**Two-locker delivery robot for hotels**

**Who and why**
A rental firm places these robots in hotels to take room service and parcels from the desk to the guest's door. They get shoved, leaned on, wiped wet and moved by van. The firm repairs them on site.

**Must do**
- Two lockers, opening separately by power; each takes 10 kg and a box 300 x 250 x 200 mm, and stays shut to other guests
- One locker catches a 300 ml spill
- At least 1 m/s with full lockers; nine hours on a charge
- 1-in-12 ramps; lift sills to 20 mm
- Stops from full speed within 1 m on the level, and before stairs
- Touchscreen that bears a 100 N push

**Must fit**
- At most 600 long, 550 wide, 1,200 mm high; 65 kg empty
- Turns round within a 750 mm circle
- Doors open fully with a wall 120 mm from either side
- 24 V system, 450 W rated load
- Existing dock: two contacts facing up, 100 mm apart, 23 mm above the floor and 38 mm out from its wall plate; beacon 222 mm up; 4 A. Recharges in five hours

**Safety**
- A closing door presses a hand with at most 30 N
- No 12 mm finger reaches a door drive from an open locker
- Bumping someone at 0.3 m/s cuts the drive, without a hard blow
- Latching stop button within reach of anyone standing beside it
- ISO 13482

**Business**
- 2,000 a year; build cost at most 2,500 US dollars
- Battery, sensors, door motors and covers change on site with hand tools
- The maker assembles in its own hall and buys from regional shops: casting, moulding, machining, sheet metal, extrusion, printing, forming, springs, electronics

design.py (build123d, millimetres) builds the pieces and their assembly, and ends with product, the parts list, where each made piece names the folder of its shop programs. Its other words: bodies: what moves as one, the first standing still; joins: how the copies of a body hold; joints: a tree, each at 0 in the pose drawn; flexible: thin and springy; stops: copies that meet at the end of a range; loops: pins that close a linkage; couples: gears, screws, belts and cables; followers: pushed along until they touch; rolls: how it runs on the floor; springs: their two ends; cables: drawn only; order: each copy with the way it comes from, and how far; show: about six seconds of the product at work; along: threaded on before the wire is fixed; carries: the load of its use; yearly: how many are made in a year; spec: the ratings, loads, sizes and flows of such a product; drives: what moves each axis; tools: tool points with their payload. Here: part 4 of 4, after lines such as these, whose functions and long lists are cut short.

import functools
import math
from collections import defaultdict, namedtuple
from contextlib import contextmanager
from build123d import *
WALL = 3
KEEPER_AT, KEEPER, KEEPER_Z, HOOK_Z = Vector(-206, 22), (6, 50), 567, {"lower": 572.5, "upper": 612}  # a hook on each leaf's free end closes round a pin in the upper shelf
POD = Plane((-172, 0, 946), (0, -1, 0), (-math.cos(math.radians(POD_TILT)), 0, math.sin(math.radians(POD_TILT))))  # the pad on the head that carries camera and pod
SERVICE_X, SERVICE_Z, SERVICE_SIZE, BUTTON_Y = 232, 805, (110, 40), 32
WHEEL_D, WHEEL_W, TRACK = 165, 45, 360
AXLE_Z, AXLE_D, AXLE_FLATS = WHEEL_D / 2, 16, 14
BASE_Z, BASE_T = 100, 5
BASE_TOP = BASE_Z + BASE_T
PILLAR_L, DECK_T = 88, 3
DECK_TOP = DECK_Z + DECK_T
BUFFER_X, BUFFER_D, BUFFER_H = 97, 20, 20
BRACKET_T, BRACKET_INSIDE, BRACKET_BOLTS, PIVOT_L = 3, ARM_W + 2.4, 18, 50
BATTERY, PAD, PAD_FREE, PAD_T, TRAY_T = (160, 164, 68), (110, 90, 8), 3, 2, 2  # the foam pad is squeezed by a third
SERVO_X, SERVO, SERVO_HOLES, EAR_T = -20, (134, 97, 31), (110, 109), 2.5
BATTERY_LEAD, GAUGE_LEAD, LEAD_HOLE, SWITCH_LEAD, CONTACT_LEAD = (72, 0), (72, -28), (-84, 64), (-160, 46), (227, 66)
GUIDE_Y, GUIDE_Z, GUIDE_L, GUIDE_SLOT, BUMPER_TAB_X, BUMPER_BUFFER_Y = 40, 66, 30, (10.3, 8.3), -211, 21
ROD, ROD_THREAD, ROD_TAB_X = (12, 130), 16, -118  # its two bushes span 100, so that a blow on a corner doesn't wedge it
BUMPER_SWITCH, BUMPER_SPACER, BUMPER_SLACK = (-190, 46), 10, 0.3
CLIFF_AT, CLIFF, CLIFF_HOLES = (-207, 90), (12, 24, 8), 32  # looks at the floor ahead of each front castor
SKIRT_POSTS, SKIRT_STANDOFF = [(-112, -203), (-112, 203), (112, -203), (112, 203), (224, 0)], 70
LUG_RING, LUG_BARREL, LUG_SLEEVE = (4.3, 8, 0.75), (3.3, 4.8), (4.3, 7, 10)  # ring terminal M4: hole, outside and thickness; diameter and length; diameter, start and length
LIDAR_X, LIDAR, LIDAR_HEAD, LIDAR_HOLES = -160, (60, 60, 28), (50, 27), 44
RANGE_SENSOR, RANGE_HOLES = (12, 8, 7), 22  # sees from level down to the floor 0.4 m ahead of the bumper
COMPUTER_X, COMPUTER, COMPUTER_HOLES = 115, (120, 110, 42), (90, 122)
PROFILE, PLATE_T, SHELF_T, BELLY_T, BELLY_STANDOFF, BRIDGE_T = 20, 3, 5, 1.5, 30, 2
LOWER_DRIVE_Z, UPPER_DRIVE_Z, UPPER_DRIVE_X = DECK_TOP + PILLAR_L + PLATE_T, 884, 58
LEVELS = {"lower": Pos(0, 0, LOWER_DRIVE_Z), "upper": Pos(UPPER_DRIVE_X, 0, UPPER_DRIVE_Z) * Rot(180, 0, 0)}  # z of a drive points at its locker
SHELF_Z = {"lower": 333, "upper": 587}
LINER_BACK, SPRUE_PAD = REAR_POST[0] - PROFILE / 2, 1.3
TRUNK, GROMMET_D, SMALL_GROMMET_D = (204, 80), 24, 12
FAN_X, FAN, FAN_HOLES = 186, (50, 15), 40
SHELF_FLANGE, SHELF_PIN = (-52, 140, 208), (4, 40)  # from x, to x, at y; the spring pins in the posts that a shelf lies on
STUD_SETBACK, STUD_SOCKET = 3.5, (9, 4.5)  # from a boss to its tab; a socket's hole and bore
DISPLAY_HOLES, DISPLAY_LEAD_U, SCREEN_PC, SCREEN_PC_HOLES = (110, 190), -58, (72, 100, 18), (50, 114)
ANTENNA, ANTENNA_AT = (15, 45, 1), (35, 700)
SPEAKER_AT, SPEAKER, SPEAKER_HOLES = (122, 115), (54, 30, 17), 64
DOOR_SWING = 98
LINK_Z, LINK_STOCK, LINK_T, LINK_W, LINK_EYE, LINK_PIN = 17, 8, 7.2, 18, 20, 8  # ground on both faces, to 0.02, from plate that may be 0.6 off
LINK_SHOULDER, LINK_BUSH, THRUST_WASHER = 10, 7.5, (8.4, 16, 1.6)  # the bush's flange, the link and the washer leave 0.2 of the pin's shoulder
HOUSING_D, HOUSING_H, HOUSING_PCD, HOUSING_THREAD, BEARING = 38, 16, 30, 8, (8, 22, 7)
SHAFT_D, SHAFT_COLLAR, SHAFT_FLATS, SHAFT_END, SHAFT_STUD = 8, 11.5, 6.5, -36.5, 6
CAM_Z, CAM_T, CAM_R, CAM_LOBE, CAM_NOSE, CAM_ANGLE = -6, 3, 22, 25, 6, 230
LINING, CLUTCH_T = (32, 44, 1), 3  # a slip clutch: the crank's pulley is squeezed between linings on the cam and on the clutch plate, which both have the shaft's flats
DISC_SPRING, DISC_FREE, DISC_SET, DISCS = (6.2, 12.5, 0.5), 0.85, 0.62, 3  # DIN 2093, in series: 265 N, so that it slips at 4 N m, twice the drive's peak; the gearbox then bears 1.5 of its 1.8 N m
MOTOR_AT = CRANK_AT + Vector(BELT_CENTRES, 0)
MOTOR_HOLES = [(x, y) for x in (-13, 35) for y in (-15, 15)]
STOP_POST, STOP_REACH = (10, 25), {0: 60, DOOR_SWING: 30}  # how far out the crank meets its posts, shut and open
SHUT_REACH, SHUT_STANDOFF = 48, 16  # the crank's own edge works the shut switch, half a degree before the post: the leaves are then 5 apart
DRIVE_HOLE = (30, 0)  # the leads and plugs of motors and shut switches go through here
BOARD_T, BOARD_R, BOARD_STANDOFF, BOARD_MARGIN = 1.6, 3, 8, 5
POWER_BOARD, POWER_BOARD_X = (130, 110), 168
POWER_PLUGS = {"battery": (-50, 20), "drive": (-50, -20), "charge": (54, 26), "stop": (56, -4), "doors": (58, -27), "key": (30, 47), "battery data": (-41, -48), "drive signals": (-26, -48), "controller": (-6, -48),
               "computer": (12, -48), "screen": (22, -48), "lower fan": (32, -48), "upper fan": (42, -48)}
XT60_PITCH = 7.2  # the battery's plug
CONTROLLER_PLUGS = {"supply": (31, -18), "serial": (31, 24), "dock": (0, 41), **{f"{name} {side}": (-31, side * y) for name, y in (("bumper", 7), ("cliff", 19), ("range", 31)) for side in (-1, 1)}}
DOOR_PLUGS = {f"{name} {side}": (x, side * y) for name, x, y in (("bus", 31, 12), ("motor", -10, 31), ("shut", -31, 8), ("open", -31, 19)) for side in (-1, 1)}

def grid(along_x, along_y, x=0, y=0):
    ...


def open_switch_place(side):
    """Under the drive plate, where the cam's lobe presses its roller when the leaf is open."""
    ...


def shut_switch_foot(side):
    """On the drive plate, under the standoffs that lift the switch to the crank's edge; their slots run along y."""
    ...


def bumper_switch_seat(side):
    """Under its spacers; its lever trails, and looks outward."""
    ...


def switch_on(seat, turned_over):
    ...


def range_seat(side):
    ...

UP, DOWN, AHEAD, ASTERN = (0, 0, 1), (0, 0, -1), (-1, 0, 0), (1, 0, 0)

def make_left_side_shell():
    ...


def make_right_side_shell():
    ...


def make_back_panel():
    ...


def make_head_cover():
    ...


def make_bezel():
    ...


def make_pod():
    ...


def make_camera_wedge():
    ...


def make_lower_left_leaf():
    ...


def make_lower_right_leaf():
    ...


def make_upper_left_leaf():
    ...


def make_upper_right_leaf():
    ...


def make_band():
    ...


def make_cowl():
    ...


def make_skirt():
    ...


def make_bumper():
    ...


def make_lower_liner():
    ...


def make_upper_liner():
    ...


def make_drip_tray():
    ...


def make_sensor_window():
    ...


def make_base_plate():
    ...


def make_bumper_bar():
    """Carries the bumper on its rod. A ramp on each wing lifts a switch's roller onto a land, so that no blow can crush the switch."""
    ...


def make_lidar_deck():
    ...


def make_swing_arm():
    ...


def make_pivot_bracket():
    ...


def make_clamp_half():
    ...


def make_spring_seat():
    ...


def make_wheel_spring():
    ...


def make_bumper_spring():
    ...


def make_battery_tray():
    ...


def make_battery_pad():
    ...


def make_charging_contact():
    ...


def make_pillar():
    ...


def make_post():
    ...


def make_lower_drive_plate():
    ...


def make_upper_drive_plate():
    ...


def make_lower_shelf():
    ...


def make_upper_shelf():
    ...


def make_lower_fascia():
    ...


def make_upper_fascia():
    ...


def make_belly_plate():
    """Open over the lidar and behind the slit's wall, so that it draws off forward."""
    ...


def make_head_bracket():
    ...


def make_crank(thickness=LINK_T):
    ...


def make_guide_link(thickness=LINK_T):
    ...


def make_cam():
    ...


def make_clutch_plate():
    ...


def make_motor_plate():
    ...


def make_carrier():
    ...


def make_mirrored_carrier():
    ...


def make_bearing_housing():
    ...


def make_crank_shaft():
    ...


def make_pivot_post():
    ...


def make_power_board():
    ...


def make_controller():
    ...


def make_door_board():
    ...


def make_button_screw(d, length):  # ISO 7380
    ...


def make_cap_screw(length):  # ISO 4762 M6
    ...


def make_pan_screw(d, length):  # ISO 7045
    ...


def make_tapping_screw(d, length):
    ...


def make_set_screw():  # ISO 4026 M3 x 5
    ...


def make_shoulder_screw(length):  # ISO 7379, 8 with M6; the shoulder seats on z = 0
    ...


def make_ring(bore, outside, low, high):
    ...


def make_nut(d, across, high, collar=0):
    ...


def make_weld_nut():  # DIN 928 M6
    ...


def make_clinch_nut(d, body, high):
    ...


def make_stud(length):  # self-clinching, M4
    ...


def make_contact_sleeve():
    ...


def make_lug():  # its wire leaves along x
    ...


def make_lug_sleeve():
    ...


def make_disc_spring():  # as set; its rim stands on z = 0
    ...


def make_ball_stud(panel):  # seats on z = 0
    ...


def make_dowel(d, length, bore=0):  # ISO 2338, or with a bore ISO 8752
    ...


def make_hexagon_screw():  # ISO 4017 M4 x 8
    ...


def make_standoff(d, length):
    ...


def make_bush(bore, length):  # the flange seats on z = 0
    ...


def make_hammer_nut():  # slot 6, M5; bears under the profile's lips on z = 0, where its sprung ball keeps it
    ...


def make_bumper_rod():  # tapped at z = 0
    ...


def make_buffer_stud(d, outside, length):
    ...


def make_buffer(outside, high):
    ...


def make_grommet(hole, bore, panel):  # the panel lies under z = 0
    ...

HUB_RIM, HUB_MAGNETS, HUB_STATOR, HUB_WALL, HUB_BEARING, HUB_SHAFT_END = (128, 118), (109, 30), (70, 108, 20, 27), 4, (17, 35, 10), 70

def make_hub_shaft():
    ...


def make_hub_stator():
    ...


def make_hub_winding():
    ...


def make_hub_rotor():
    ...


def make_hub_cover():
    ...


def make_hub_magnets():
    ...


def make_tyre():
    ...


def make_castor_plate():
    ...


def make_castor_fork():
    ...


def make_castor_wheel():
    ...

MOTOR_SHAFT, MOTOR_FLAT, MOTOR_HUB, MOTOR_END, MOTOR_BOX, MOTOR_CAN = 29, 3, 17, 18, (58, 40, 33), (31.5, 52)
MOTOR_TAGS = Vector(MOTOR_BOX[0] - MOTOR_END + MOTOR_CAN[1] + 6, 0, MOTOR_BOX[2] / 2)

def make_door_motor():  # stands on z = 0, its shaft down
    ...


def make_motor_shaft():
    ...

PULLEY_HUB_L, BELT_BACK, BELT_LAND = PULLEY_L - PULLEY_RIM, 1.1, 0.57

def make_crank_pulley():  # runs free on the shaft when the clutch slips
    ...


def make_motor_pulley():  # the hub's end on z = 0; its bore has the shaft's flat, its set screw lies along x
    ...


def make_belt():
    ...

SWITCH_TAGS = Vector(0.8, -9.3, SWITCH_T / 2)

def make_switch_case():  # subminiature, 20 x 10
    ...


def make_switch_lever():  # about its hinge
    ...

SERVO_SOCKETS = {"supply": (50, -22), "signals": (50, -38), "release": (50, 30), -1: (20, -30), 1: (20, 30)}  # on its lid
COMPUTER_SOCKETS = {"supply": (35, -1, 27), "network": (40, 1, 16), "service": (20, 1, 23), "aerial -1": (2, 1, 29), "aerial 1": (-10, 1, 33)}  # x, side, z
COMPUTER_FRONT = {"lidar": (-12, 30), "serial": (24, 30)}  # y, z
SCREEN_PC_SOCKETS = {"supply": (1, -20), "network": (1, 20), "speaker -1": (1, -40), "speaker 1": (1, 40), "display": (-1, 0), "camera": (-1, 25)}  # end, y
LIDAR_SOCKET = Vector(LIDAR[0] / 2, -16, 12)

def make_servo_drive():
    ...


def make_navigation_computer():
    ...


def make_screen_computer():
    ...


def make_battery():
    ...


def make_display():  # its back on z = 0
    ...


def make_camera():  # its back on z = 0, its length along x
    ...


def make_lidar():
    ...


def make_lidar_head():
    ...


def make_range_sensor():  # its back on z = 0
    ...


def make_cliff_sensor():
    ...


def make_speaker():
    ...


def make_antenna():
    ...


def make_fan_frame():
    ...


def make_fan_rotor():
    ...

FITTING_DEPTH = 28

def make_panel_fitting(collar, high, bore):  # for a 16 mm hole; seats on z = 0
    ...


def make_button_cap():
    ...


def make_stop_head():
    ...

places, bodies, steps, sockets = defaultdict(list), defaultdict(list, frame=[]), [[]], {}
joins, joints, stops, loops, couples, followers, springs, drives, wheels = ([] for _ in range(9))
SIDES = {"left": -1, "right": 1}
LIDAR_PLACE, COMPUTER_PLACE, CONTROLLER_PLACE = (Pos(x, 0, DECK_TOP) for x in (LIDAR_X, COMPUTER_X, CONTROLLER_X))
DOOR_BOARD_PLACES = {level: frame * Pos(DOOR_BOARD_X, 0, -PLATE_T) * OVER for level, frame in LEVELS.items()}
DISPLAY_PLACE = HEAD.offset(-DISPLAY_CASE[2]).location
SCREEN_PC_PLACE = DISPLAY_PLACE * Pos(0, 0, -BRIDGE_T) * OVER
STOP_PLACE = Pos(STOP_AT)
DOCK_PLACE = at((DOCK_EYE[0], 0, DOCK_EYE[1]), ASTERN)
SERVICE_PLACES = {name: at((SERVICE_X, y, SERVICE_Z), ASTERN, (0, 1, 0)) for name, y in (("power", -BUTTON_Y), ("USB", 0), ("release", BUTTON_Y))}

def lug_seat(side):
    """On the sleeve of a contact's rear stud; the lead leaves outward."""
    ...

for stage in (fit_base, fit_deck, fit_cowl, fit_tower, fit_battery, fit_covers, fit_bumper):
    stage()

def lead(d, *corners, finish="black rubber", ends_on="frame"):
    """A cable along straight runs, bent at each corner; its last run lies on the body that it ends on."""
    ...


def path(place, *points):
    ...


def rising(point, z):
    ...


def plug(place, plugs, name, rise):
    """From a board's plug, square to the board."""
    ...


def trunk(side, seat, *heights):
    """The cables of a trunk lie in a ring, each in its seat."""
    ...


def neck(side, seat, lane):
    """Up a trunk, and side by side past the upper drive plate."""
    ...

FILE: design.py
def harness():
    power = functools.partial(plug, Pos(POWER_BOARD_X, 0, BASE_TOP), POWER_PLUGS)
    control = functools.partial(plug, CONTROLLER_PLACE, CONTROLLER_PLUGS)
    door = {level: functools.partial(plug, place, DOOR_PLUGS) for level, place in DOOR_BOARD_PLACES.items()}

    def supply(name, rise, seat):
        start = power(name, rise)
        return start + trunk(-1, seat, start[1].Z)

    def servo(name, z):
        return rising((SERVO_X + SERVO_SOCKETS[name][0], SERVO_SOCKETS[name][1], BASE_TOP + SERVO[2] - 2), z)

    def computer(name, seat):
        x, side, z = COMPUTER_SOCKETS[name]
        corner = trunk(side, seat, DECK_TOP + z)[0]
        return [Vector(COMPUTER_X + x, side * (COMPUTER[1] / 2 - 2), corner.Z), Vector(COMPUTER_X + x, corner.Y, corner.Z), corner]

    def computer_front(name, reach):
        return path(COMPUTER_PLACE, *[(x - COMPUTER[0] / 2, *COMPUTER_FRONT[name]) for x in (2, -reach)])

    def screen(name, reach=30):
        end, y = SCREEN_PC_SOCKETS[name]
        return path(SCREEN_PC_PLACE, *[(end * (SCREEN_PC[0] / 2 + x), -y, SCREEN_PC[2] - 6) for x in (-2, reach)])

    def fitting(place, reach):
        return path(place, (0, 0, -FITTING_DEPTH), (0, 0, -FITTING_DEPTH - reach))

    red, blue, grey = "red rubber", "blue rubber", "grey rubber"
    cables = [
        *[lead(4, *rising(Vector(*BATTERY_LEAD, BASE_Z + 8) - Vector(2.5 * pole, 0), 150 + 3 * pole), *[point + Vector(XT60_PITCH / 2 * pole, 0) for point in power("battery", 35.4 + 3 * pole)[::-1]], finish=finish)
          for pole, finish in ((1, red), (-1, "black rubber"))],
        lead(3, *rising((*GAUGE_LEAD, BASE_Z + 8), 142), *power("battery data", 27.5)[::-1], finish=blue),
        lead(6, *power("drive", 46), *servo("supply", 160)[::-1], finish=red),
        lead(4, *power("drive signals", 38), *servo("signals", 153)[::-1], finish=blue),
        lead(4, *supply("computer", 24, 4), *computer("supply", 4)[::-1], finish=red),
        lead(4, *supply("screen", 36, 5), *neck(-1, 5, 0), *screen("supply")[::-1], finish=red),
        lead(4, *supply("controller", 48, 3), *trunk(-1, 3, 245), *control("supply", 40)[::-1], finish=blue),
        lead(4, *supply("doors", 30, 2), *trunk(-1, 2, 257), *door["lower"]("bus 1", 17.4)[::-1], finish=red),
        lead(4, *door["lower"]("bus -1", 17.4), *trunk(1, 6, 257), *neck(1, 6, 0), *door["upper"]("bus 1", 22)[::-1], finish=red),
        lead(3, *supply("stop", 40, 1), *neck(-1, 1, 2), Vector(140, -30, 985), *fitting(STOP_PLACE, 24)[::-1], finish="yellow rubber"),
        lead(3, *supply("key", 56, 0), *trunk(-1, 0, 750), Vector(182, -BUTTON_Y, 780), *fitting(SERVICE_PLACES["power"], 22)[::-1]),
        lead(3, *servo("release", 180), *trunk(1, 4, 180, 750), Vector(182, BUTTON_Y, 780), *fitting(SERVICE_PLACES["release"], 22)[::-1]),
        lead(3, *control("serial", 20.5), *computer_front("serial", 20)[::-1], finish=blue),
        lead(3, *fitting(DOCK_PLACE, 25), Vector(190, 20, 244), *control("dock", 38.5)[::-1]),
        lead(3, *path(LIDAR_PLACE, LIDAR_SOCKET, LIDAR_SOCKET + Vector(20, 0, 0), LIDAR_SOCKET + Vector(42, 0, 24)), Vector(10, -10, 231.5), *computer_front("lidar", 20)[::-1], finish=grey),
        lead(5, *computer("network", 0), *neck(1, 0, 1), *screen("network")[::-1], finish=blue),
        lead(4, *computer("service", 2), *trunk(1, 2, 715), Vector(180, 0, 760), *fitting(SERVICE_PLACES["USB"], 24)[::-1], finish=grey),
        lead(2, *path(DISPLAY_PLACE, (DISPLAY_LEAD_U, 0, 0), (DISPLAY_LEAD_U, 0, 6 - BRIDGE_T - SCREEN_PC[2])), screen("display")[0], finish=grey),
        lead(4, *path(POD.location, (0, 0, 9.6), (0, 0, -22)), *screen("camera", 30)[::-1], finish=grey)]
    end, turn = door["upper"]("bus -1", 14)
    cables.append(lead(1, *[point + Vector(0, y, 0) for point, y in ((end, -3.8), (turn, -3.8), (turn, 3.8), (end, 3.8))], finish=blue))  # a plug with the bus's closing resistor, as a loop
    for (level, z), seat in zip(SHELF_Z.items(), (6, 7)):
        cables.append(lead(2, *supply(f"{level} fan", 12 * seat - 20, seat), *trunk(-1, seat, z + 12), (FAN_X, -FAN[0] / 2 - 20, z + 12), (FAN_X, -FAN[0] / 2, z + 12), finish=red))
    for name, side in SIDES.items():
        bore, shaft_end = side * (BATTERY[1] / 2 + 6), side * (TRACK / 2 - HUB_SHAFT_END)
        cables.append(lead(6, *servo(side, 165), (0, bore, 165), (0, bore, AXLE_Z), (0, shaft_end + side * 4, AXLE_Z), ends_on=f"{name} arm"))
        x, y = CONTACT_LEAD
        crimp, turn = path(lug_seat(side), *[(LUG_SLEEVE[1] + reach, 0, LUG_BARREL[0] / 2) for reach in (LUG_BARREL[1] - 0.8, 24)])
        cables.append(lead(3, crimp, *rising(turn, 58), (x, side * y, 84), (x, side * y, 138 - 4 * side), *power("charge", 24.5 - 4 * side)[::-1], finish=red))
        tag = path(switch_on(bumper_switch_seat(side), side > 0), SWITCH_TAGS, SWITCH_TAGS - Vector(0, 8, 0))
        eye = [Vector(CLIFF_AT[0] + CLIFF[0] / 2 + x, side * (CLIFF_AT[1] - 10), BASE_Z - 6) for x in (0, 10)]
        for what, start, aside, height in (("bumper", tag, -1.5, 17), ("cliff", eye, 1.5, 20)):
            x, y, lane = SWITCH_LEAD[0], side * (SWITCH_LEAD[1] + aside), side * (LEAD_HOLE[1] + aside)
            plugged = control(f"{what} {side}", height)
            cables.append(lead(2, *start, (x, y, start[0].Z), (x, y, 150 + aside), (x + 25, lane, 150 + aside), (LEAD_HOLE[0], lane, 150 + aside), (LEAD_HOLE[0], lane, plugged[1].Z), *plugged[::-1]))
        sensor = path(range_seat(side), *[(0, -RANGE_SENSOR[1] / 2 - y, EAR_T) for y in (0, 8)])
        cables.append(lead(2, *sensor, (-120, side * 48, 219), *control(f"range {side}", 14)[::-1]))
        y, z = side * ANTENNA_AT[0], ANTENNA_AT[1]
        cables.append(lead(1.5, *computer(f"aerial {side}", 4 + side), *trunk(1, 4 + side, z - 60), (LINER_BACK + 25, y, z - 15), (LINER_BACK + ANTENNA[2], y, z - 15), finish=grey))
        cables.append(lead(2, *[(SPEAKER_AT[0], side * y, UPPER_DRIVE_Z + 13) for y in (SPEAKER_AT[1] - SPEAKER[1] / 2, 50)], *screen(f"speaker {side}", 20)[::-1]))
        for level, frame in LEVELS.items():
            def to_board(start, corners, name, rise):
                return *start, *path(frame, *corners), *door[level](f"{name} {-side}", rise)[::-1]

            tags, x, y = MOTOR_TAGS + Vector(MOTOR_AT.X, side * MOTOR_AT.Y, -PLATE_T), DRIVE_HOLE[0], side * 4
            corners = [tags + Vector(14, 0, 0), tags + Vector(14, -side * 40, 0), (x + 4, y, tags.Z), (x + 4, y, -25), (x - 12, side * 31, -25)]
            cables.append(lead(2, *to_board(path(frame, tags), corners, "motor", 12.4), finish=red))
            tag = path(frame * switch_on(shut_switch_foot(side) * Pos(0, 0, SHUT_STANDOFF), side > 0), SWITCH_TAGS, SWITCH_TAGS - Vector(0, 10, 0))
            cables.append(lead(2, *to_board(tag, [(x - 4, y, SHUT_STANDOFF + SWITCH_TAGS.Z), (x - 4, y, -24), (-40, y, -24)], "shut", 11.4)))
            tag = path(open_switch_place(side), SWITCH_TAGS, SWITCH_TAGS - Vector(0, 8, 0))
            corners = [(tag[1].X, tag[1].Y, -22), (-168, side * 80, -22), (-168, side * 19, -22)]  # round the front of the pulley, out of the motor's way
            cables.append(lead(2, *to_board(path(frame, *tag), corners, "open", 11.4)))
    return cables


def copies(part, piece):
    return [place * part for place in places[piece]]


if __name__ == "__main__":
    assembly = Compound(children=[
        *copies(make_base_plate(), "Base plate"),  # Base plate
        *copies(make_grommet(SMALL_GROMMET_D, 8, BASE_T), "Deep grommet"),  # Deep grommet
        *copies(make_cliff_sensor(), "Cliff sensor"),  # Cliff sensor
        *copies(make_bush(ROD[0], BASE_T + 1), "Bumper bush"),  # Bumper bush
        *copies(make_bumper_bar(), "Bumper bar"),  # Bumper bar
        *copies(make_bumper_rod(), "Bumper rod"),  # Bumper rod
        *copies(make_ring(2.2, 4, 0, BUMPER_SPACER), "Switch spacer"),  # Switch spacer
        *copies(make_switch_case(), "Switch case"),  # Switch case
        *copies(make_switch_lever(), "Switch lever"),  # Switch lever
        *copies(make_pan_screw(2, 20), "M2x20 screw"),  # M2x20 screw
        *copies(make_bumper_spring(), "Bumper spring"),  # Bumper spring
        *copies(make_bumper(), "Bumper"),  # Bumper
        *copies(make_ring(6, 7, -8, 0), "M6 insert"),  # M6 insert
        *copies(make_shoulder_screw(GUIDE_L), "Bumper guide"),  # Bumper guide
        *copies(make_castor_plate(), "Castor plate"),  # Castor plate
        *copies(make_castor_fork(), "Castor fork"),  # Castor fork
        *copies(make_castor_wheel(), "Castor wheel"),  # Castor wheel
        *copies(make_button_screw(6, 10), "M6x10 screw"),  # M6x10 screw
        *copies(make_button_screw(6, 16), "M6x16 button screw"),  # M6x16 button screw
        *copies(make_nut(6, 10, 7, 2), "M6 lock nut"),  # M6 lock nut
        *copies(make_servo_drive(), "Servo drive"),  # Servo drive
        *copies(make_button_screw(4, 8), "M4x8 screw"),  # M4x8 screw
        *copies(make_standoff(3, BOARD_STANDOFF), "M3 standoff"),  # M3 standoff
        *copies(make_power_board(), "Power board"),  # Power board
        *copies(make_pan_screw(3, 6), "M3x6 screw"),  # M3x6 screw
        *copies(make_buffer_stud(6, BUFFER_D, 10), "Buffer stud"),  # Buffer stud
        *copies(make_buffer(BUFFER_D, BUFFER_H), "Buffer"),  # Buffer
        *copies(make_pivot_bracket(), "Pivot bracket"),  # Pivot bracket
        *copies(make_swing_arm(), "Swing arm"),  # Swing arm
        *copies(make_clinch_nut(6, 11, 4), "M6 clinch nut"),  # M6 clinch nut
        *copies(make_bush(8, 5.5), "Arm bush"),  # Arm bush
        *copies(make_spring_seat(), "Spring seat"),  # Spring seat
        *copies(make_cap_screw(16), "M6x16 screw"),  # M6x16 screw
        *copies(make_clamp_half(), "Clamp half"),  # Clamp half
        *copies(make_hub_stator(), "Hub stator"),  # Hub stator
        *copies(make_hub_winding(), "Hub winding"),  # Hub winding
        *copies(make_hub_shaft(), "Hub shaft"),  # Hub shaft
        *copies(make_ring(26, 62, 0, 1.6), "Hub encoder"),  # Hub encoder
        *copies(make_ring(HUB_BEARING[0], 23, 0, HUB_BEARING[2]), "Hub bearing inner ring"),  # Hub bearing inner ring
        *copies(make_ring(23.1, HUB_BEARING[1], 0, HUB_BEARING[2]), "Hub bearing outer ring"),  # Hub bearing outer ring
        *copies(make_hub_cover(), "Hub cover"),  # Hub cover
        *copies(make_hub_rotor(), "Hub rotor"),  # Hub rotor
        *copies(make_hub_magnets(), "Hub magnets"),  # Hub magnets
        *copies(make_tyre(), "Tyre"),  # Tyre
        *copies(make_cap_screw(50), "M6x50 screw"),  # M6x50 screw
        *copies(make_shoulder_screw(PIVOT_L), "Arm pivot"),  # Arm pivot
        *copies(make_wheel_spring(), "Wheel spring"),  # Wheel spring
        *copies(make_battery_pad(), "Battery pad"),  # Battery pad
        *copies(make_battery_tray(), "Battery tray"),  # Battery tray
        *copies(make_battery(), "Battery"),  # Battery
        *copies(make_button_screw(5, 8), "M5x8 screw"),  # M5x8 screw
        *copies(make_standoff(4, SKIRT_STANDOFF), "Long standoff"),  # Long standoff
        *copies(make_pillar(), "Pillar"),  # Pillar
        *copies(make_lidar_deck(), "Lidar deck"),  # Lidar deck
        *copies(make_clinch_nut(4, 7.9, 2), "M4 clinch nut"),  # M4 clinch nut
        *copies(make_grommet(GROMMET_D, 18, DECK_T), "Large grommet"),  # Large grommet
        *copies(make_lidar(), "Lidar"),  # Lidar
        *copies(make_lidar_head(), "Lidar head"),  # Lidar head
        *copies(make_pan_screw(3, 8), "M3x8 screw"),  # M3x8 screw
        *copies(make_controller(), "Controller"),  # Controller
        *copies(make_navigation_computer(), "Navigation computer"),  # Navigation computer
        *copies(make_standoff(4, BELLY_STANDOFF), "M4 standoff"),  # M4 standoff
        *copies(make_cowl(), "Cowl"),  # Cowl
        *copies(make_hexagon_screw(), "Cowl screw"),  # Cowl screw
        *copies(make_sensor_window(), "Sensor window"),  # Sensor window
        *copies(make_range_sensor(), "Range sensor"),  # Range sensor
        *copies(make_lower_drive_plate(), "Lower drive plate"),  # Lower drive plate
        *copies(make_clinch_nut(3, 6.3, 1.5), "M3 clinch nut"),  # M3 clinch nut
        *copies(make_grommet(*STUD_SOCKET, PLATE_T), "Stud socket"),  # Stud socket
        *copies(make_grommet(*STUD_SOCKET, SHELF_T), "Deep stud socket"),  # Deep stud socket
        *copies(make_bearing_housing(), "Bearing housing"),  # Bearing housing
        *copies(make_ring(12.6, BEARING[1], 0, BEARING[2]), "Bearing outer ring"),  # Bearing outer ring
        *copies(make_ring(BEARING[0], 12.5, 0, BEARING[2]), "Bearing inner ring"),  # Bearing inner ring
        *copies(make_crank_shaft(), "Crank shaft"),  # Crank shaft
        *copies(make_ring(SHAFT_D + 0.2, 11, 0, -CAM_Z), "Crank spacer"),  # Crank spacer
        *copies(make_cam(), "Cam"),  # Cam
        *copies(make_pan_screw(2, 10), "M2x10 screw"),  # M2x10 screw
        *copies(make_door_motor(), "Door motor"),  # Door motor
        *copies(make_motor_shaft(), "Motor shaft"),  # Motor shaft
        *copies(make_motor_plate(), "Motor plate"),  # Motor plate
        *copies(make_crank_pulley(), "Crank pulley"),  # Crank pulley
        *copies(make_motor_pulley(), "Motor pulley"),  # Motor pulley
        *copies(make_ring(*LINING[:2], 0, LINING[2]), "Clutch lining"),  # Clutch lining
        *copies(make_clutch_plate(), "Clutch plate"),  # Clutch plate
        *copies(make_disc_spring(), "Disc spring"),  # Disc spring
        *copies(make_nut(2, 4, SHUT_STANDOFF), "Switch standoff"),  # Switch standoff
        *copies(make_belt(), "Belt"),  # Belt
        *copies(make_set_screw(), "Set screw"),  # Set screw
        *copies(make_ring(4, STOP_POST[0], 0, STOP_POST[1]), "Stop post"),  # Stop post
        *copies(make_pivot_post(), "Pivot post"),  # Pivot post
        *copies(make_guide_link(), "Guide link"),  # Guide link
        *copies(make_bush(LINK_PIN, LINK_BUSH), "Link bush"),  # Link bush
        *copies(make_crank(), "Crank"),  # Crank
        *copies(make_ring(4.3, 9, 0, 0.8), "M4 washer"),  # M4 washer
        *copies(make_ring(*THRUST_WASHER[:2], 0, THRUST_WASHER[2]), "Thrust washer"),  # Thrust washer
        *copies(make_shoulder_screw(LINK_SHOULDER), "Link pin"),  # Link pin
        *copies(make_door_board(), "Door board"),  # Door board
        *copies(make_lower_fascia(), "Lower fascia"),  # Lower fascia
        *copies(make_upper_fascia(), "Upper fascia"),  # Upper fascia
        *copies(make_post(), "Post"),  # Post
        *copies(make_dowel(*SHELF_PIN, 2.4), "Shelf pin"),  # Shelf pin
        *copies(make_hammer_nut(), "Hammer nut"),  # Hammer nut
        *copies(make_lower_shelf(), "Lower shelf"),  # Lower shelf
        *copies(make_grommet(GROMMET_D, 18, SHELF_T), "Shelf grommet"),  # Shelf grommet
        *copies(make_button_screw(5, 10), "M5x10 screw"),  # M5x10 screw
        *copies(make_lower_liner(), "Lower liner"),  # Lower liner
        *copies(make_upper_shelf(), "Upper shelf"),  # Upper shelf
        *copies(make_upper_liner(), "Upper liner"),  # Upper liner
        *copies(make_band(), "Band"),  # Band
        *copies(make_dowel(*KEEPER), "Keeper"),  # Keeper
        *copies(make_tapping_screw(3.5, 13), "Tapping screw"),  # Tapping screw
        *copies(make_drip_tray(), "Drip tray"),  # Drip tray
        *copies(make_antenna(), "Antenna"),  # Antenna
        *copies(make_upper_drive_plate(), "Upper drive plate"),  # Upper drive plate
        *copies(make_speaker(), "Speaker"),  # Speaker
        *copies(make_head_bracket(), "Head bracket"),  # Head bracket
        *copies(make_stud(12), "Stud"),  # Stud
        *copies(make_display(), "Display"),  # Display
        *copies(make_screen_computer(), "Screen computer"),  # Screen computer
        *copies(make_nut(4, 7, 5, 1.8), "M4 lock nut"),  # M4 lock nut
        *copies(make_mirrored_carrier(), "Mirrored carrier"),  # Mirrored carrier
        *copies(make_weld_nut(), "Weld nut"),  # Weld nut
        *copies(make_lower_left_leaf(), "Lower left leaf"),  # Lower left leaf
        *copies(make_carrier(), "Carrier"),  # Carrier
        *copies(make_lower_right_leaf(), "Lower right leaf"),  # Lower right leaf
        *copies(make_upper_right_leaf(), "Upper right leaf"),  # Upper right leaf
        *copies(make_upper_left_leaf(), "Upper left leaf"),  # Upper left leaf
        *copies(make_belly_plate(), "Belly plate"),  # Belly plate
        *copies(make_left_side_shell(), "Left side shell"),  # Left side shell
        *copies(make_ring(4, 5, -8, 0), "M4 insert"),  # M4 insert
        *copies(make_ball_stud(PLATE_T), "Ball stud"),  # Ball stud
        *copies(make_ball_stud(SHELF_T), "Long ball stud"),  # Long ball stud
        *copies(make_right_side_shell(), "Right side shell"),  # Right side shell
        *copies(make_fan_frame(), "Fan frame"),  # Fan frame
        *copies(make_fan_rotor(), "Fan rotor"),  # Fan rotor
        *copies(make_button_screw(4, 25), "M4x25 screw"),  # M4x25 screw
        *copies(make_head_cover(), "Head cover"),  # Head cover
        *copies(make_panel_fitting(20, 5, 12), "Stop button"),  # Stop button
        *copies(make_stop_head(), "Stop head"),  # Stop head
        *copies(make_nut(16, 19, 3), "Panel nut"),  # Panel nut
        *copies(make_camera_wedge(), "Camera wedge"),  # Camera wedge
        *copies(make_camera(), "Depth camera"),  # Depth camera
        *copies(make_pod(), "Pod"),  # Pod
        *copies(make_tapping_screw(4.2, 13), "Pod screw"),  # Pod screw
        *copies(make_bezel(), "Bezel"),  # Bezel
        *copies(make_back_panel(), "Back panel"),  # Back panel
        *copies(make_panel_fitting(20, 2, 0), "USB socket"),  # USB socket
        *copies(make_panel_fitting(20, 2, 8), "Dock sensor"),  # Dock sensor
        *copies(make_panel_fitting(18, 2, 12), "Push button"),  # Push button
        *copies(make_button_cap(), "Button cap"),  # Button cap
        *copies(make_button_screw(4, 10), "M4x10 screw"),  # M4x10 screw
        *copies(make_skirt(), "Skirt"),  # Skirt
        *copies(make_charging_contact(), "Charging contact"),  # Charging contact
        *copies(make_stud(16), "Contact stud"),  # Contact stud
        *copies(make_contact_sleeve(), "Contact sleeve"),  # Contact sleeve
        *copies(make_lug(), "Lug"),  # Lug
        *copies(make_lug_sleeve(), "Lug sleeve"),  # Lug sleeve
    ])


def made(material, finish, *names, **more):
    return {name: {"folder": name.lower().replace(" ", "_"), "material": material, "finish": finish, **more} for name in names}


def unit(bought, *parts):
    """The parts of one bought unit: name, material, finish, grams, and then its threads."""
    return {name: {"bought": bought, "material": material, "finish": finish, "grams": grams, **({"threads": threads} if threads else {})} for name, material, finish, grams, *threads in parts}


def thread(male, d, start, end, pitch=None):
    ends = [[0, 0, point] if isinstance(point, (int, float)) else list(point) for point in (start, end)]
    return {"male": male, "d": d, "pitch": pitch or {2: 0.4, 3: 0.5, 4: 0.7, 5: 0.8, 6: 1}[d], "from": ends[0], "to": ends[1]}


def tapped(points, depth, d=3):
    return [thread(False, d, (x, y, 0), (x, y, depth)) for x, y in points]


def standoff(name, d, length, grams):
    return unit(f"male-female hexagon standoff M{d} x {length} + {2 * d}, brass", (name, "brass", "brass", grams, thread(True, d, 0, -2 * d), thread(False, d, length, length - 2 * d)))


def shoulder_screw(name, length, grams):
    return unit(f"shoulder screw 8 x {length}, M6, 12.9, with locking patch", (name, "alloy steel 12.9", "blackened steel", grams, thread(True, 6, -2, -11)))


def bush(name, bore, length, grams):
    return unit(f"flanged plain bush {bore} x {bore + 2} x {length}, plastic", (name, "filled pa6 with solid lubricant", "dark grey plastic", grams))


WHITE, BLACK, ZINC = "#e4e6e6 plastic", "#15161a plastic", "zinc steel"
STANDARD = {"M2x10 screw": "ISO7045 M2x10", "M2x20 screw": "ISO7045 M2x20", "M3x6 screw": "ISO7045 M3x6", "M3x8 screw": "ISO7045 M3x8", "M4x8 screw": "ISO7380 M4x8", "M4x10 screw": "ISO7380 M4x10",
            "M4x25 screw": "ISO7380 M4x25", "M5x8 screw": "ISO7380 M5x8", "M5x10 screw": "ISO7380 M5x10", "M6x10 screw": "ISO7380 M6x10", "Cowl screw": "ISO4017 M4x8", "Keeper": "ISO2338 6x50",
            "M6x16 button screw": "ISO7380 M6x16", "M6x16 screw": "ISO4762 M6x16", "M6x50 screw": "ISO4762 M6x50", "Set screw": "ISO4026 M3x5",
            "Tapping screw": "TAPPING 3.5x13", "Pod screw": "TAPPING 4.2x13", "M4 washer": "ISO7089 M4", "M4 lock nut": "ISO10511 M4", "M6 lock nut": "ISO7040 M6", "M4 insert": "INSERT M4x8", "M6 insert": "INSERT M6x8",
            "M3 clinch nut": "CLINCH M3", "M4 clinch nut": "CLINCH M4", "M6 clinch nut": "CLINCH M6", "Stud": "STUD M4x12", "Contact stud": "STUD M4x16", "Thrust washer": "NYLON M8",
            "Bearing inner ring": "BEARING 608", "Bearing outer ring": "BEARING 608"}
# Screws without a lock nut go in with thread locker in the arms, door drives and pillars
DOORS = [f"{level} {side} door" for level in LEVELS for side in SIDES]
LOCKER_LOAD = 10  # kg in each

product = {
    "name": "Hotel delivery robot",
    "yearly": 2000,
    "pieces": {
        **made("ABS", WHITE, "Left side shell", "Right side shell", "Back panel", "Head cover", "Cowl", "Lower left leaf", "Lower right leaf", "Upper left leaf", "Upper right leaf"),
        **made("ABS", BLACK, "Skirt", "Bumper", "Band"),
        **made("PC-ABS", BLACK, "Bezel", "Pod"),
        **made("ABS", "#b9bcbf plastic", "Lower liner", "Upper liner"),
        **made("PP", "grey plastic", "Drip tray"),
        **made("acrylic", BLACK, "Sensor window"),
        **made("foam", "black foam", "Battery pad"),
        **made("mild steel S235", ZINC, "Base plate", "Lidar deck", "Battery tray", "Cam"),
        **made("structural steel S355", ZINC, "Swing arm", "Pivot bracket", "Bumper bar", "Lower drive plate", "Upper drive plate", "Motor plate", "Clutch plate", "Crank", "Guide link", "Carrier", "Mirrored carrier"),
        **made("aluminium 5052-H32", "aluminium", "Head bracket", "Lower shelf", "Upper shelf"),
        **made("aluminium 5052-H32", "black paint", "Belly plate", "Lower fascia", "Upper fascia"),
        **made("aluminium 6063-T6", "aluminium", "Pillar", "Post", "Clamp half", "Camera wedge"),
        **made("aluminium 6061-T6", "aluminium", "Spring seat", "Bearing housing", "Pivot post"),
        **made("stainless steel 303", "stainless steel", "Crank shaft"),
        **made("spring steel", "steel", "Wheel spring", "Bumper spring"),
        **made("copper", "nickel", "Charging contact"),
        **made("FR4", "green plastic", "Power board", "Controller", "Door board"),
        **{name: {"bought": size} for name, size in STANDARD.items()},
        **unit("hub servo motor 24 V 200 W, 5.5 N m, 165 x 45 tyre, Hall sensors and 4096-line encoder",
               ("Hub shaft", "steel", "steel", 320), ("Hub stator", "electrical steel", "dark grey paint", 500), ("Hub winding", "copper", "copper", 480), ("Hub encoder", "FR4", "green plastic", 12),
               ("Hub bearing inner ring", "bearing steel", "steel", 14), ("Hub bearing outer ring", "bearing steel", "steel", 26), ("Hub rotor", "steel", "black paint", 1010),
               ("Hub cover", "steel", "black paint", 440), ("Hub magnets", "neodymium", "nickel", 250), ("Tyre", "rubber", "black rubber", 440)),
        **unit("swivel castor, top plate 77 x 67 for M6, 75 x 25 polyurethane, 75 kg", ("Castor plate", ZINC, ZINC, 153), ("Castor fork", ZINC, ZINC, 194), ("Castor wheel", "polyurethane on nylon", "dark grey plastic", 87)),
        **unit("worm gear motor 24 V 30 rpm, 1.8 N m at 0.6 A, 58 x 40, shaft 8 x 29", ("Door motor", "zinc alloy", "zinc alloy", 385, *tapped(MOTOR_HOLES, 6, 4)), ("Motor shaft", "steel", "steel", 24)),
        **unit("timing pulley HTD 5M, 40 teeth, 9 mm belt, without hub, hard anodised, plain bush 8", ("Crank pulley", "aluminium 6061", "aluminium", 101)),
        **unit("friction lining for a slip clutch, 44 x 32 x 1, friction 0.4", ("Clutch lining", "phenolic laminate", "brown plastic", 1.3)),
        "Disc spring": {"bought": f"disc spring DIN 2093 B, 12.5 x 6.2 x 0.5, {DISC_FREE} high when free, 293 N", "material": "spring steel 51CrV4", "finish": "blackened steel", "grams": 0.36, "flexible": True},
        **unit("timing pulley HTD 5M, 15 teeth, 9 mm belt, D-bore 8", ("Motor pulley", "aluminium 6061", "aluminium", 15.5, thread(False, 3, (MOTOR_FLAT, 0, PULLEY_HUB_L / 2), (MOTOR_HUB / 2, 0, PULLEY_HUB_L / 2)))),
        "Belt": {"bought": "timing belt round-tooth 5 mm, 9 wide, endless, 280 long, 56 teeth", "material": "rubber", "finish": "black rubber", "grams": 9, "flexible": True},
        **unit("roller-lever microswitch 19.8 x 10.2 x 6.4, 5 A", ("Switch case", "pbt", "black plastic", 1.6), ("Switch lever", "stainless steel 301", "stainless steel", 0.25)),
        **unit("rubber stop buffer 20 x 20, one stud M6 x 10", ("Buffer stud", ZINC, ZINC, 7, thread(True, 6, 0, -10)), ("Buffer", "rubber", "black rubber", 6.8)),
        **unit("round steel standoff 10 x 25, tapped M4", ("Stop post", "steel", ZINC, 13, thread(False, 4, 0, STOP_POST[1]))),
        **unit("ball stud 6 on a 7 mm neck, M4 x 6, steel", ("Ball stud", "steel", ZINC, 2.9, thread(True, 4, 0, -6))),
        **unit("ball stud 6 on a 9 mm neck, M4 x 6, steel", ("Long ball stud", "steel", ZINC, 3.2, thread(True, 4, 0, -6))),
        **unit("rubber socket for a 6 mm ball stud, 9 mm hole, panel 3", ("Stud socket", "rubber", "black rubber", 0.45)),
        **unit("rubber socket for a 6 mm ball stud, 9 mm hole, panel 5", ("Deep stud socket", "rubber", "black rubber", 0.55)),
        **unit("battery pack LiFePO4 25.6 V 15 Ah, 30 A, with protection board, thermistor and a charge gauge on CAN", ("Battery", "cells in ABS", "blue plastic", 4000)),
        **unit("two-channel servo drive 24 V, 2 x 15 A, 30 A peak, CAN, with logic supply, stop and release inputs and dynamic brake", ("Servo drive", "aluminium", "black paint", 430)),
        **unit("fanless navigation computer 12 V 18 W, with Wi-Fi, 4G and inertial unit", ("Navigation computer", "aluminium", "dark grey paint", 620)),
        **unit("screen computer 12 V 6 W, with audio amplifier", ("Screen computer", "aluminium", "dark grey paint", 140)),
        **unit("touch display 10.1 inch 12 V 5 W", ("Display", "glass and steel", "#252a33 plastic", 520, *tapped(grid(*DISPLAY_HOLES), 6))),
        **unit("depth camera 5 V 2 W, USB", ("Depth camera", "aluminium", "#0b0c10 plastic", 40)),
        **unit("2D lidar 5 V 2 W, 25 m, with its motor", ("Lidar", "aluminium", "black paint", 130, *tapped(grid(LIDAR_HOLES, LIDAR_HOLES), 7)), ("Lidar head", "pc", "black plastic", 55)),
        **unit("infrared time-of-flight range sensor 5 V 0.2 W, 60 x 30 degrees, to 2 m", ("Range sensor", "pc", "black plastic", 2)),
        **unit("infrared cliff sensor 5 V 0.1 W, 20 to 300 mm", ("Cliff sensor", "pc", "black plastic", 3)),
        **unit("infrared beacon receiver 5 V 0.05 W, for a 16 mm hole", ("Dock sensor", "pc", "black plastic", 6, thread(True, 16, 0, -12, 1))),
        **unit("speaker in a box 54 x 30, 4 ohm 3 W", ("Speaker", "abs", "black plastic", 28)),
        **unit("adhesive patch antenna 45 x 15", ("Antenna", "FR4", "black plastic", 1.5)),
        **unit("axial fan 50 x 50 x 15, 12 V 1.2 W, 21 m3/h", ("Fan frame", "pbt, glass-filled", "black plastic", 18.6), ("Fan rotor", "pbt, glass-filled", "dark grey plastic", 12.8)),
        **unit("latching emergency stop switch for a 16 mm hole, red 30 mm head, two break contacts 5 A", ("Stop button", "pa6", "black plastic", 10, thread(True, 16, 0, -12, 1)), ("Stop head", "pa6", "red plastic", 6)),
        **unit("latching stainless push switch for a 16 mm hole, 3 A", ("Push button", "stainless steel 304", "stainless steel", 13.7, thread(True, 16, 0, -12, 1)), ("Button cap", "stainless steel 304", "stainless steel", 2.3)),
        **unit("USB-A panel socket, 16 mm", ("USB socket", "pa6", "black plastic", 7, thread(True, 16, 0, -12, 1))),
        **unit("square weld nut M6, DIN 928", ("Weld nut", "mild steel", ZINC, 2.8, thread(False, 6, 0, 5))),
        **unit("panel nut M16 x 1", ("Panel nut", "brass", "nickel", 2.4, thread(False, 16, 0, 3, 1))),
        **unit("hammer nut with sprung ball for profile 20, slot 6, M5, steel", ("Hammer nut", "mild steel", ZINC, 2.6, thread(False, 5, 1.3, -3.1))),
        **unit("rubber grommet for a 24 mm hole, bore 18, panel 3", ("Large grommet", "rubber", "black rubber", 2)),
        **unit("rubber grommet for a 24 mm hole, bore 18, panel 5", ("Shelf grommet", "rubber", "black rubber", 2.5)),
        **unit("rubber grommet for a 12 mm hole, bore 8, panel 5", ("Deep grommet", "rubber", "black rubber", 0.9)),
        **unit("nylon spacer 2.2 x 4 x 10", ("Switch spacer", "pa6", "white plastic", 0.1)),
        **unit("steel spacer sleeve 8.2 x 11 x 6", ("Crank spacer", "steel", ZINC, 2)),
        **unit("spring pin ISO 8752, 4 x 40", ("Shelf pin", "spring steel", "steel", 2.5)),
        **unit("ground shaft 12 h8 x 130, stainless, one end tapped M6", ("Bumper rod", "stainless steel 304", "stainless steel", 112, thread(False, 6, 0, ROD_THREAD))),
        **unit("hexagon standoff M2 x 16, tapped through, brass", ("Switch standoff", "brass", "brass", 1.5, thread(False, 2, 0, SHUT_STANDOFF))),
        **unit("headed compression limiter for M4, 4.5 x 7 x 3.1, head 9 x 1, knurled brass, tinned", ("Contact sleeve", "brass", "brass", 1)),
        **unit("crimp ring terminal M4, red, 0.5-1.5 mm2", ("Lug", "copper", "nickel", 0.56), ("Lug sleeve", "pvc", "red plastic", 0.08)),
        **standoff("M3 standoff", 3, BOARD_STANDOFF, 1.8), **standoff("M4 standoff", 4, BELLY_STANDOFF, 10.8), **standoff("Long standoff", 4, SKIRT_STANDOFF, 25),
        **shoulder_screw("Link pin", LINK_SHOULDER, 11), **shoulder_screw("Bumper guide", GUIDE_L, 19), **shoulder_screw("Arm pivot", PIVOT_L, 27),
        **bush("Link bush", LINK_PIN, LINK_BUSH, 0.45), **bush("Arm bush", 8, 5.5, 0.4), **bush("Bumper bush", ROD[0], BASE_T + 1, 0.55)},
    "bodies": dict(bodies), "joins": joins, "joints": joints, "stops": stops, "loops": loops, "couples": couples, "followers": followers, "springs": springs, "drives": drives,
    "rolls": {"along": list(AHEAD), "wheels": wheels},
    "tools": [{"on": f"{level.capitalize()} liner-1", "at": [0, 0, z + WALL], "payload_kg": LOCKER_LOAD} for level, z in SHELF_Z.items()],
    "carries": [{"on": [f"{level.capitalize()} liner-1"], "newtons": 10 * LOCKER_LOAD} for level in SHELF_Z],

    # Rails
    #   battery   25.6 V, 30 A fuse on the power board; charged at 4 A from the two contacts, through a diode; its gauge reports charge, current and temperature on CAN
    #   drive     battery through contactor K1, 20 A: the servo drive, which feeds each hub motor and reads its Hall sensors and encoder through one lead
    #   doors     battery through contactor K1, 3 A: both door boards, with CAN; on each a DRV8870 for each door motor, limited to 0.33 A, or in closing to 1.1 N m at the crank, and with its current measured, and four switch inputs
    #   keyed     battery through the power button, 3 A: both converters, K1's coil and the servo drive's logic
    #   12 V      converter on the power board, 5 A, loaded with 3 A at most: navigation computer, screen computer with display and speakers, two fans
    #   5 V       converter on the power board, 1 A: K1's timer and the controller, which reads bumper switches, range, cliff and dock sensors, the stop, and the volts of drive rail and charging contacts
    #   USB 5 V   lidar and service socket from the navigation computer, depth camera from the screen computer
    # One contact of the stop button goes to the servo drive's stop input: it brakes at 1.4 m/s2, which the tyres give with full lockers at a friction of 0.5, and stands within 0.9 s.
    # That is two thirds of what would lift the rear castors, empty or loaded. Starts are held to 0.6 m/s2, under half of what would lift the front ones.
    # The other works a timer, which opens K1 after 1 s and so cuts wheels and doors; a drive rail that stays up tells the controller of a welded contact. K1 closes 1 s after a precharge begins, at switch-on too.
    # With K1 open the servo drive shorts the windings, until the release button on its own input frees the wheels for pushing.
    # Until its shut switch is made, with 5 mm left between the leaves, a rise of current or the stop button turns a closing door back; it then ends on the stop post at the limited current.
    # With or without power a hand moves a leaf against its clutch, with 38 N at the meeting edge; a leaf that is pulled open lets go of its shut switch, which sounds the alarm.
    "cables": harness(),
    "order": steps[0],
    "show": [{"move": {"roll": 500, "lidar": 1080}, "seconds": 1.6},
             {"move": {door: DOOR_SWING for door in DOORS[2:]}, "seconds": 1.5},
             {"move": {door: DOOR_SWING for door in DOORS[:2]}, "seconds": 1.5},
             {"move": {door: 0 for door in DOORS}, "seconds": 1.5},
             {"move": {"roll": 750, "lidar": 1800}, "seconds": 1.1}],
    "spec": {"size": [528, 468, 1082], "grams": 55000, "volts": 24, "watts": 450, "run_hours": 9}}
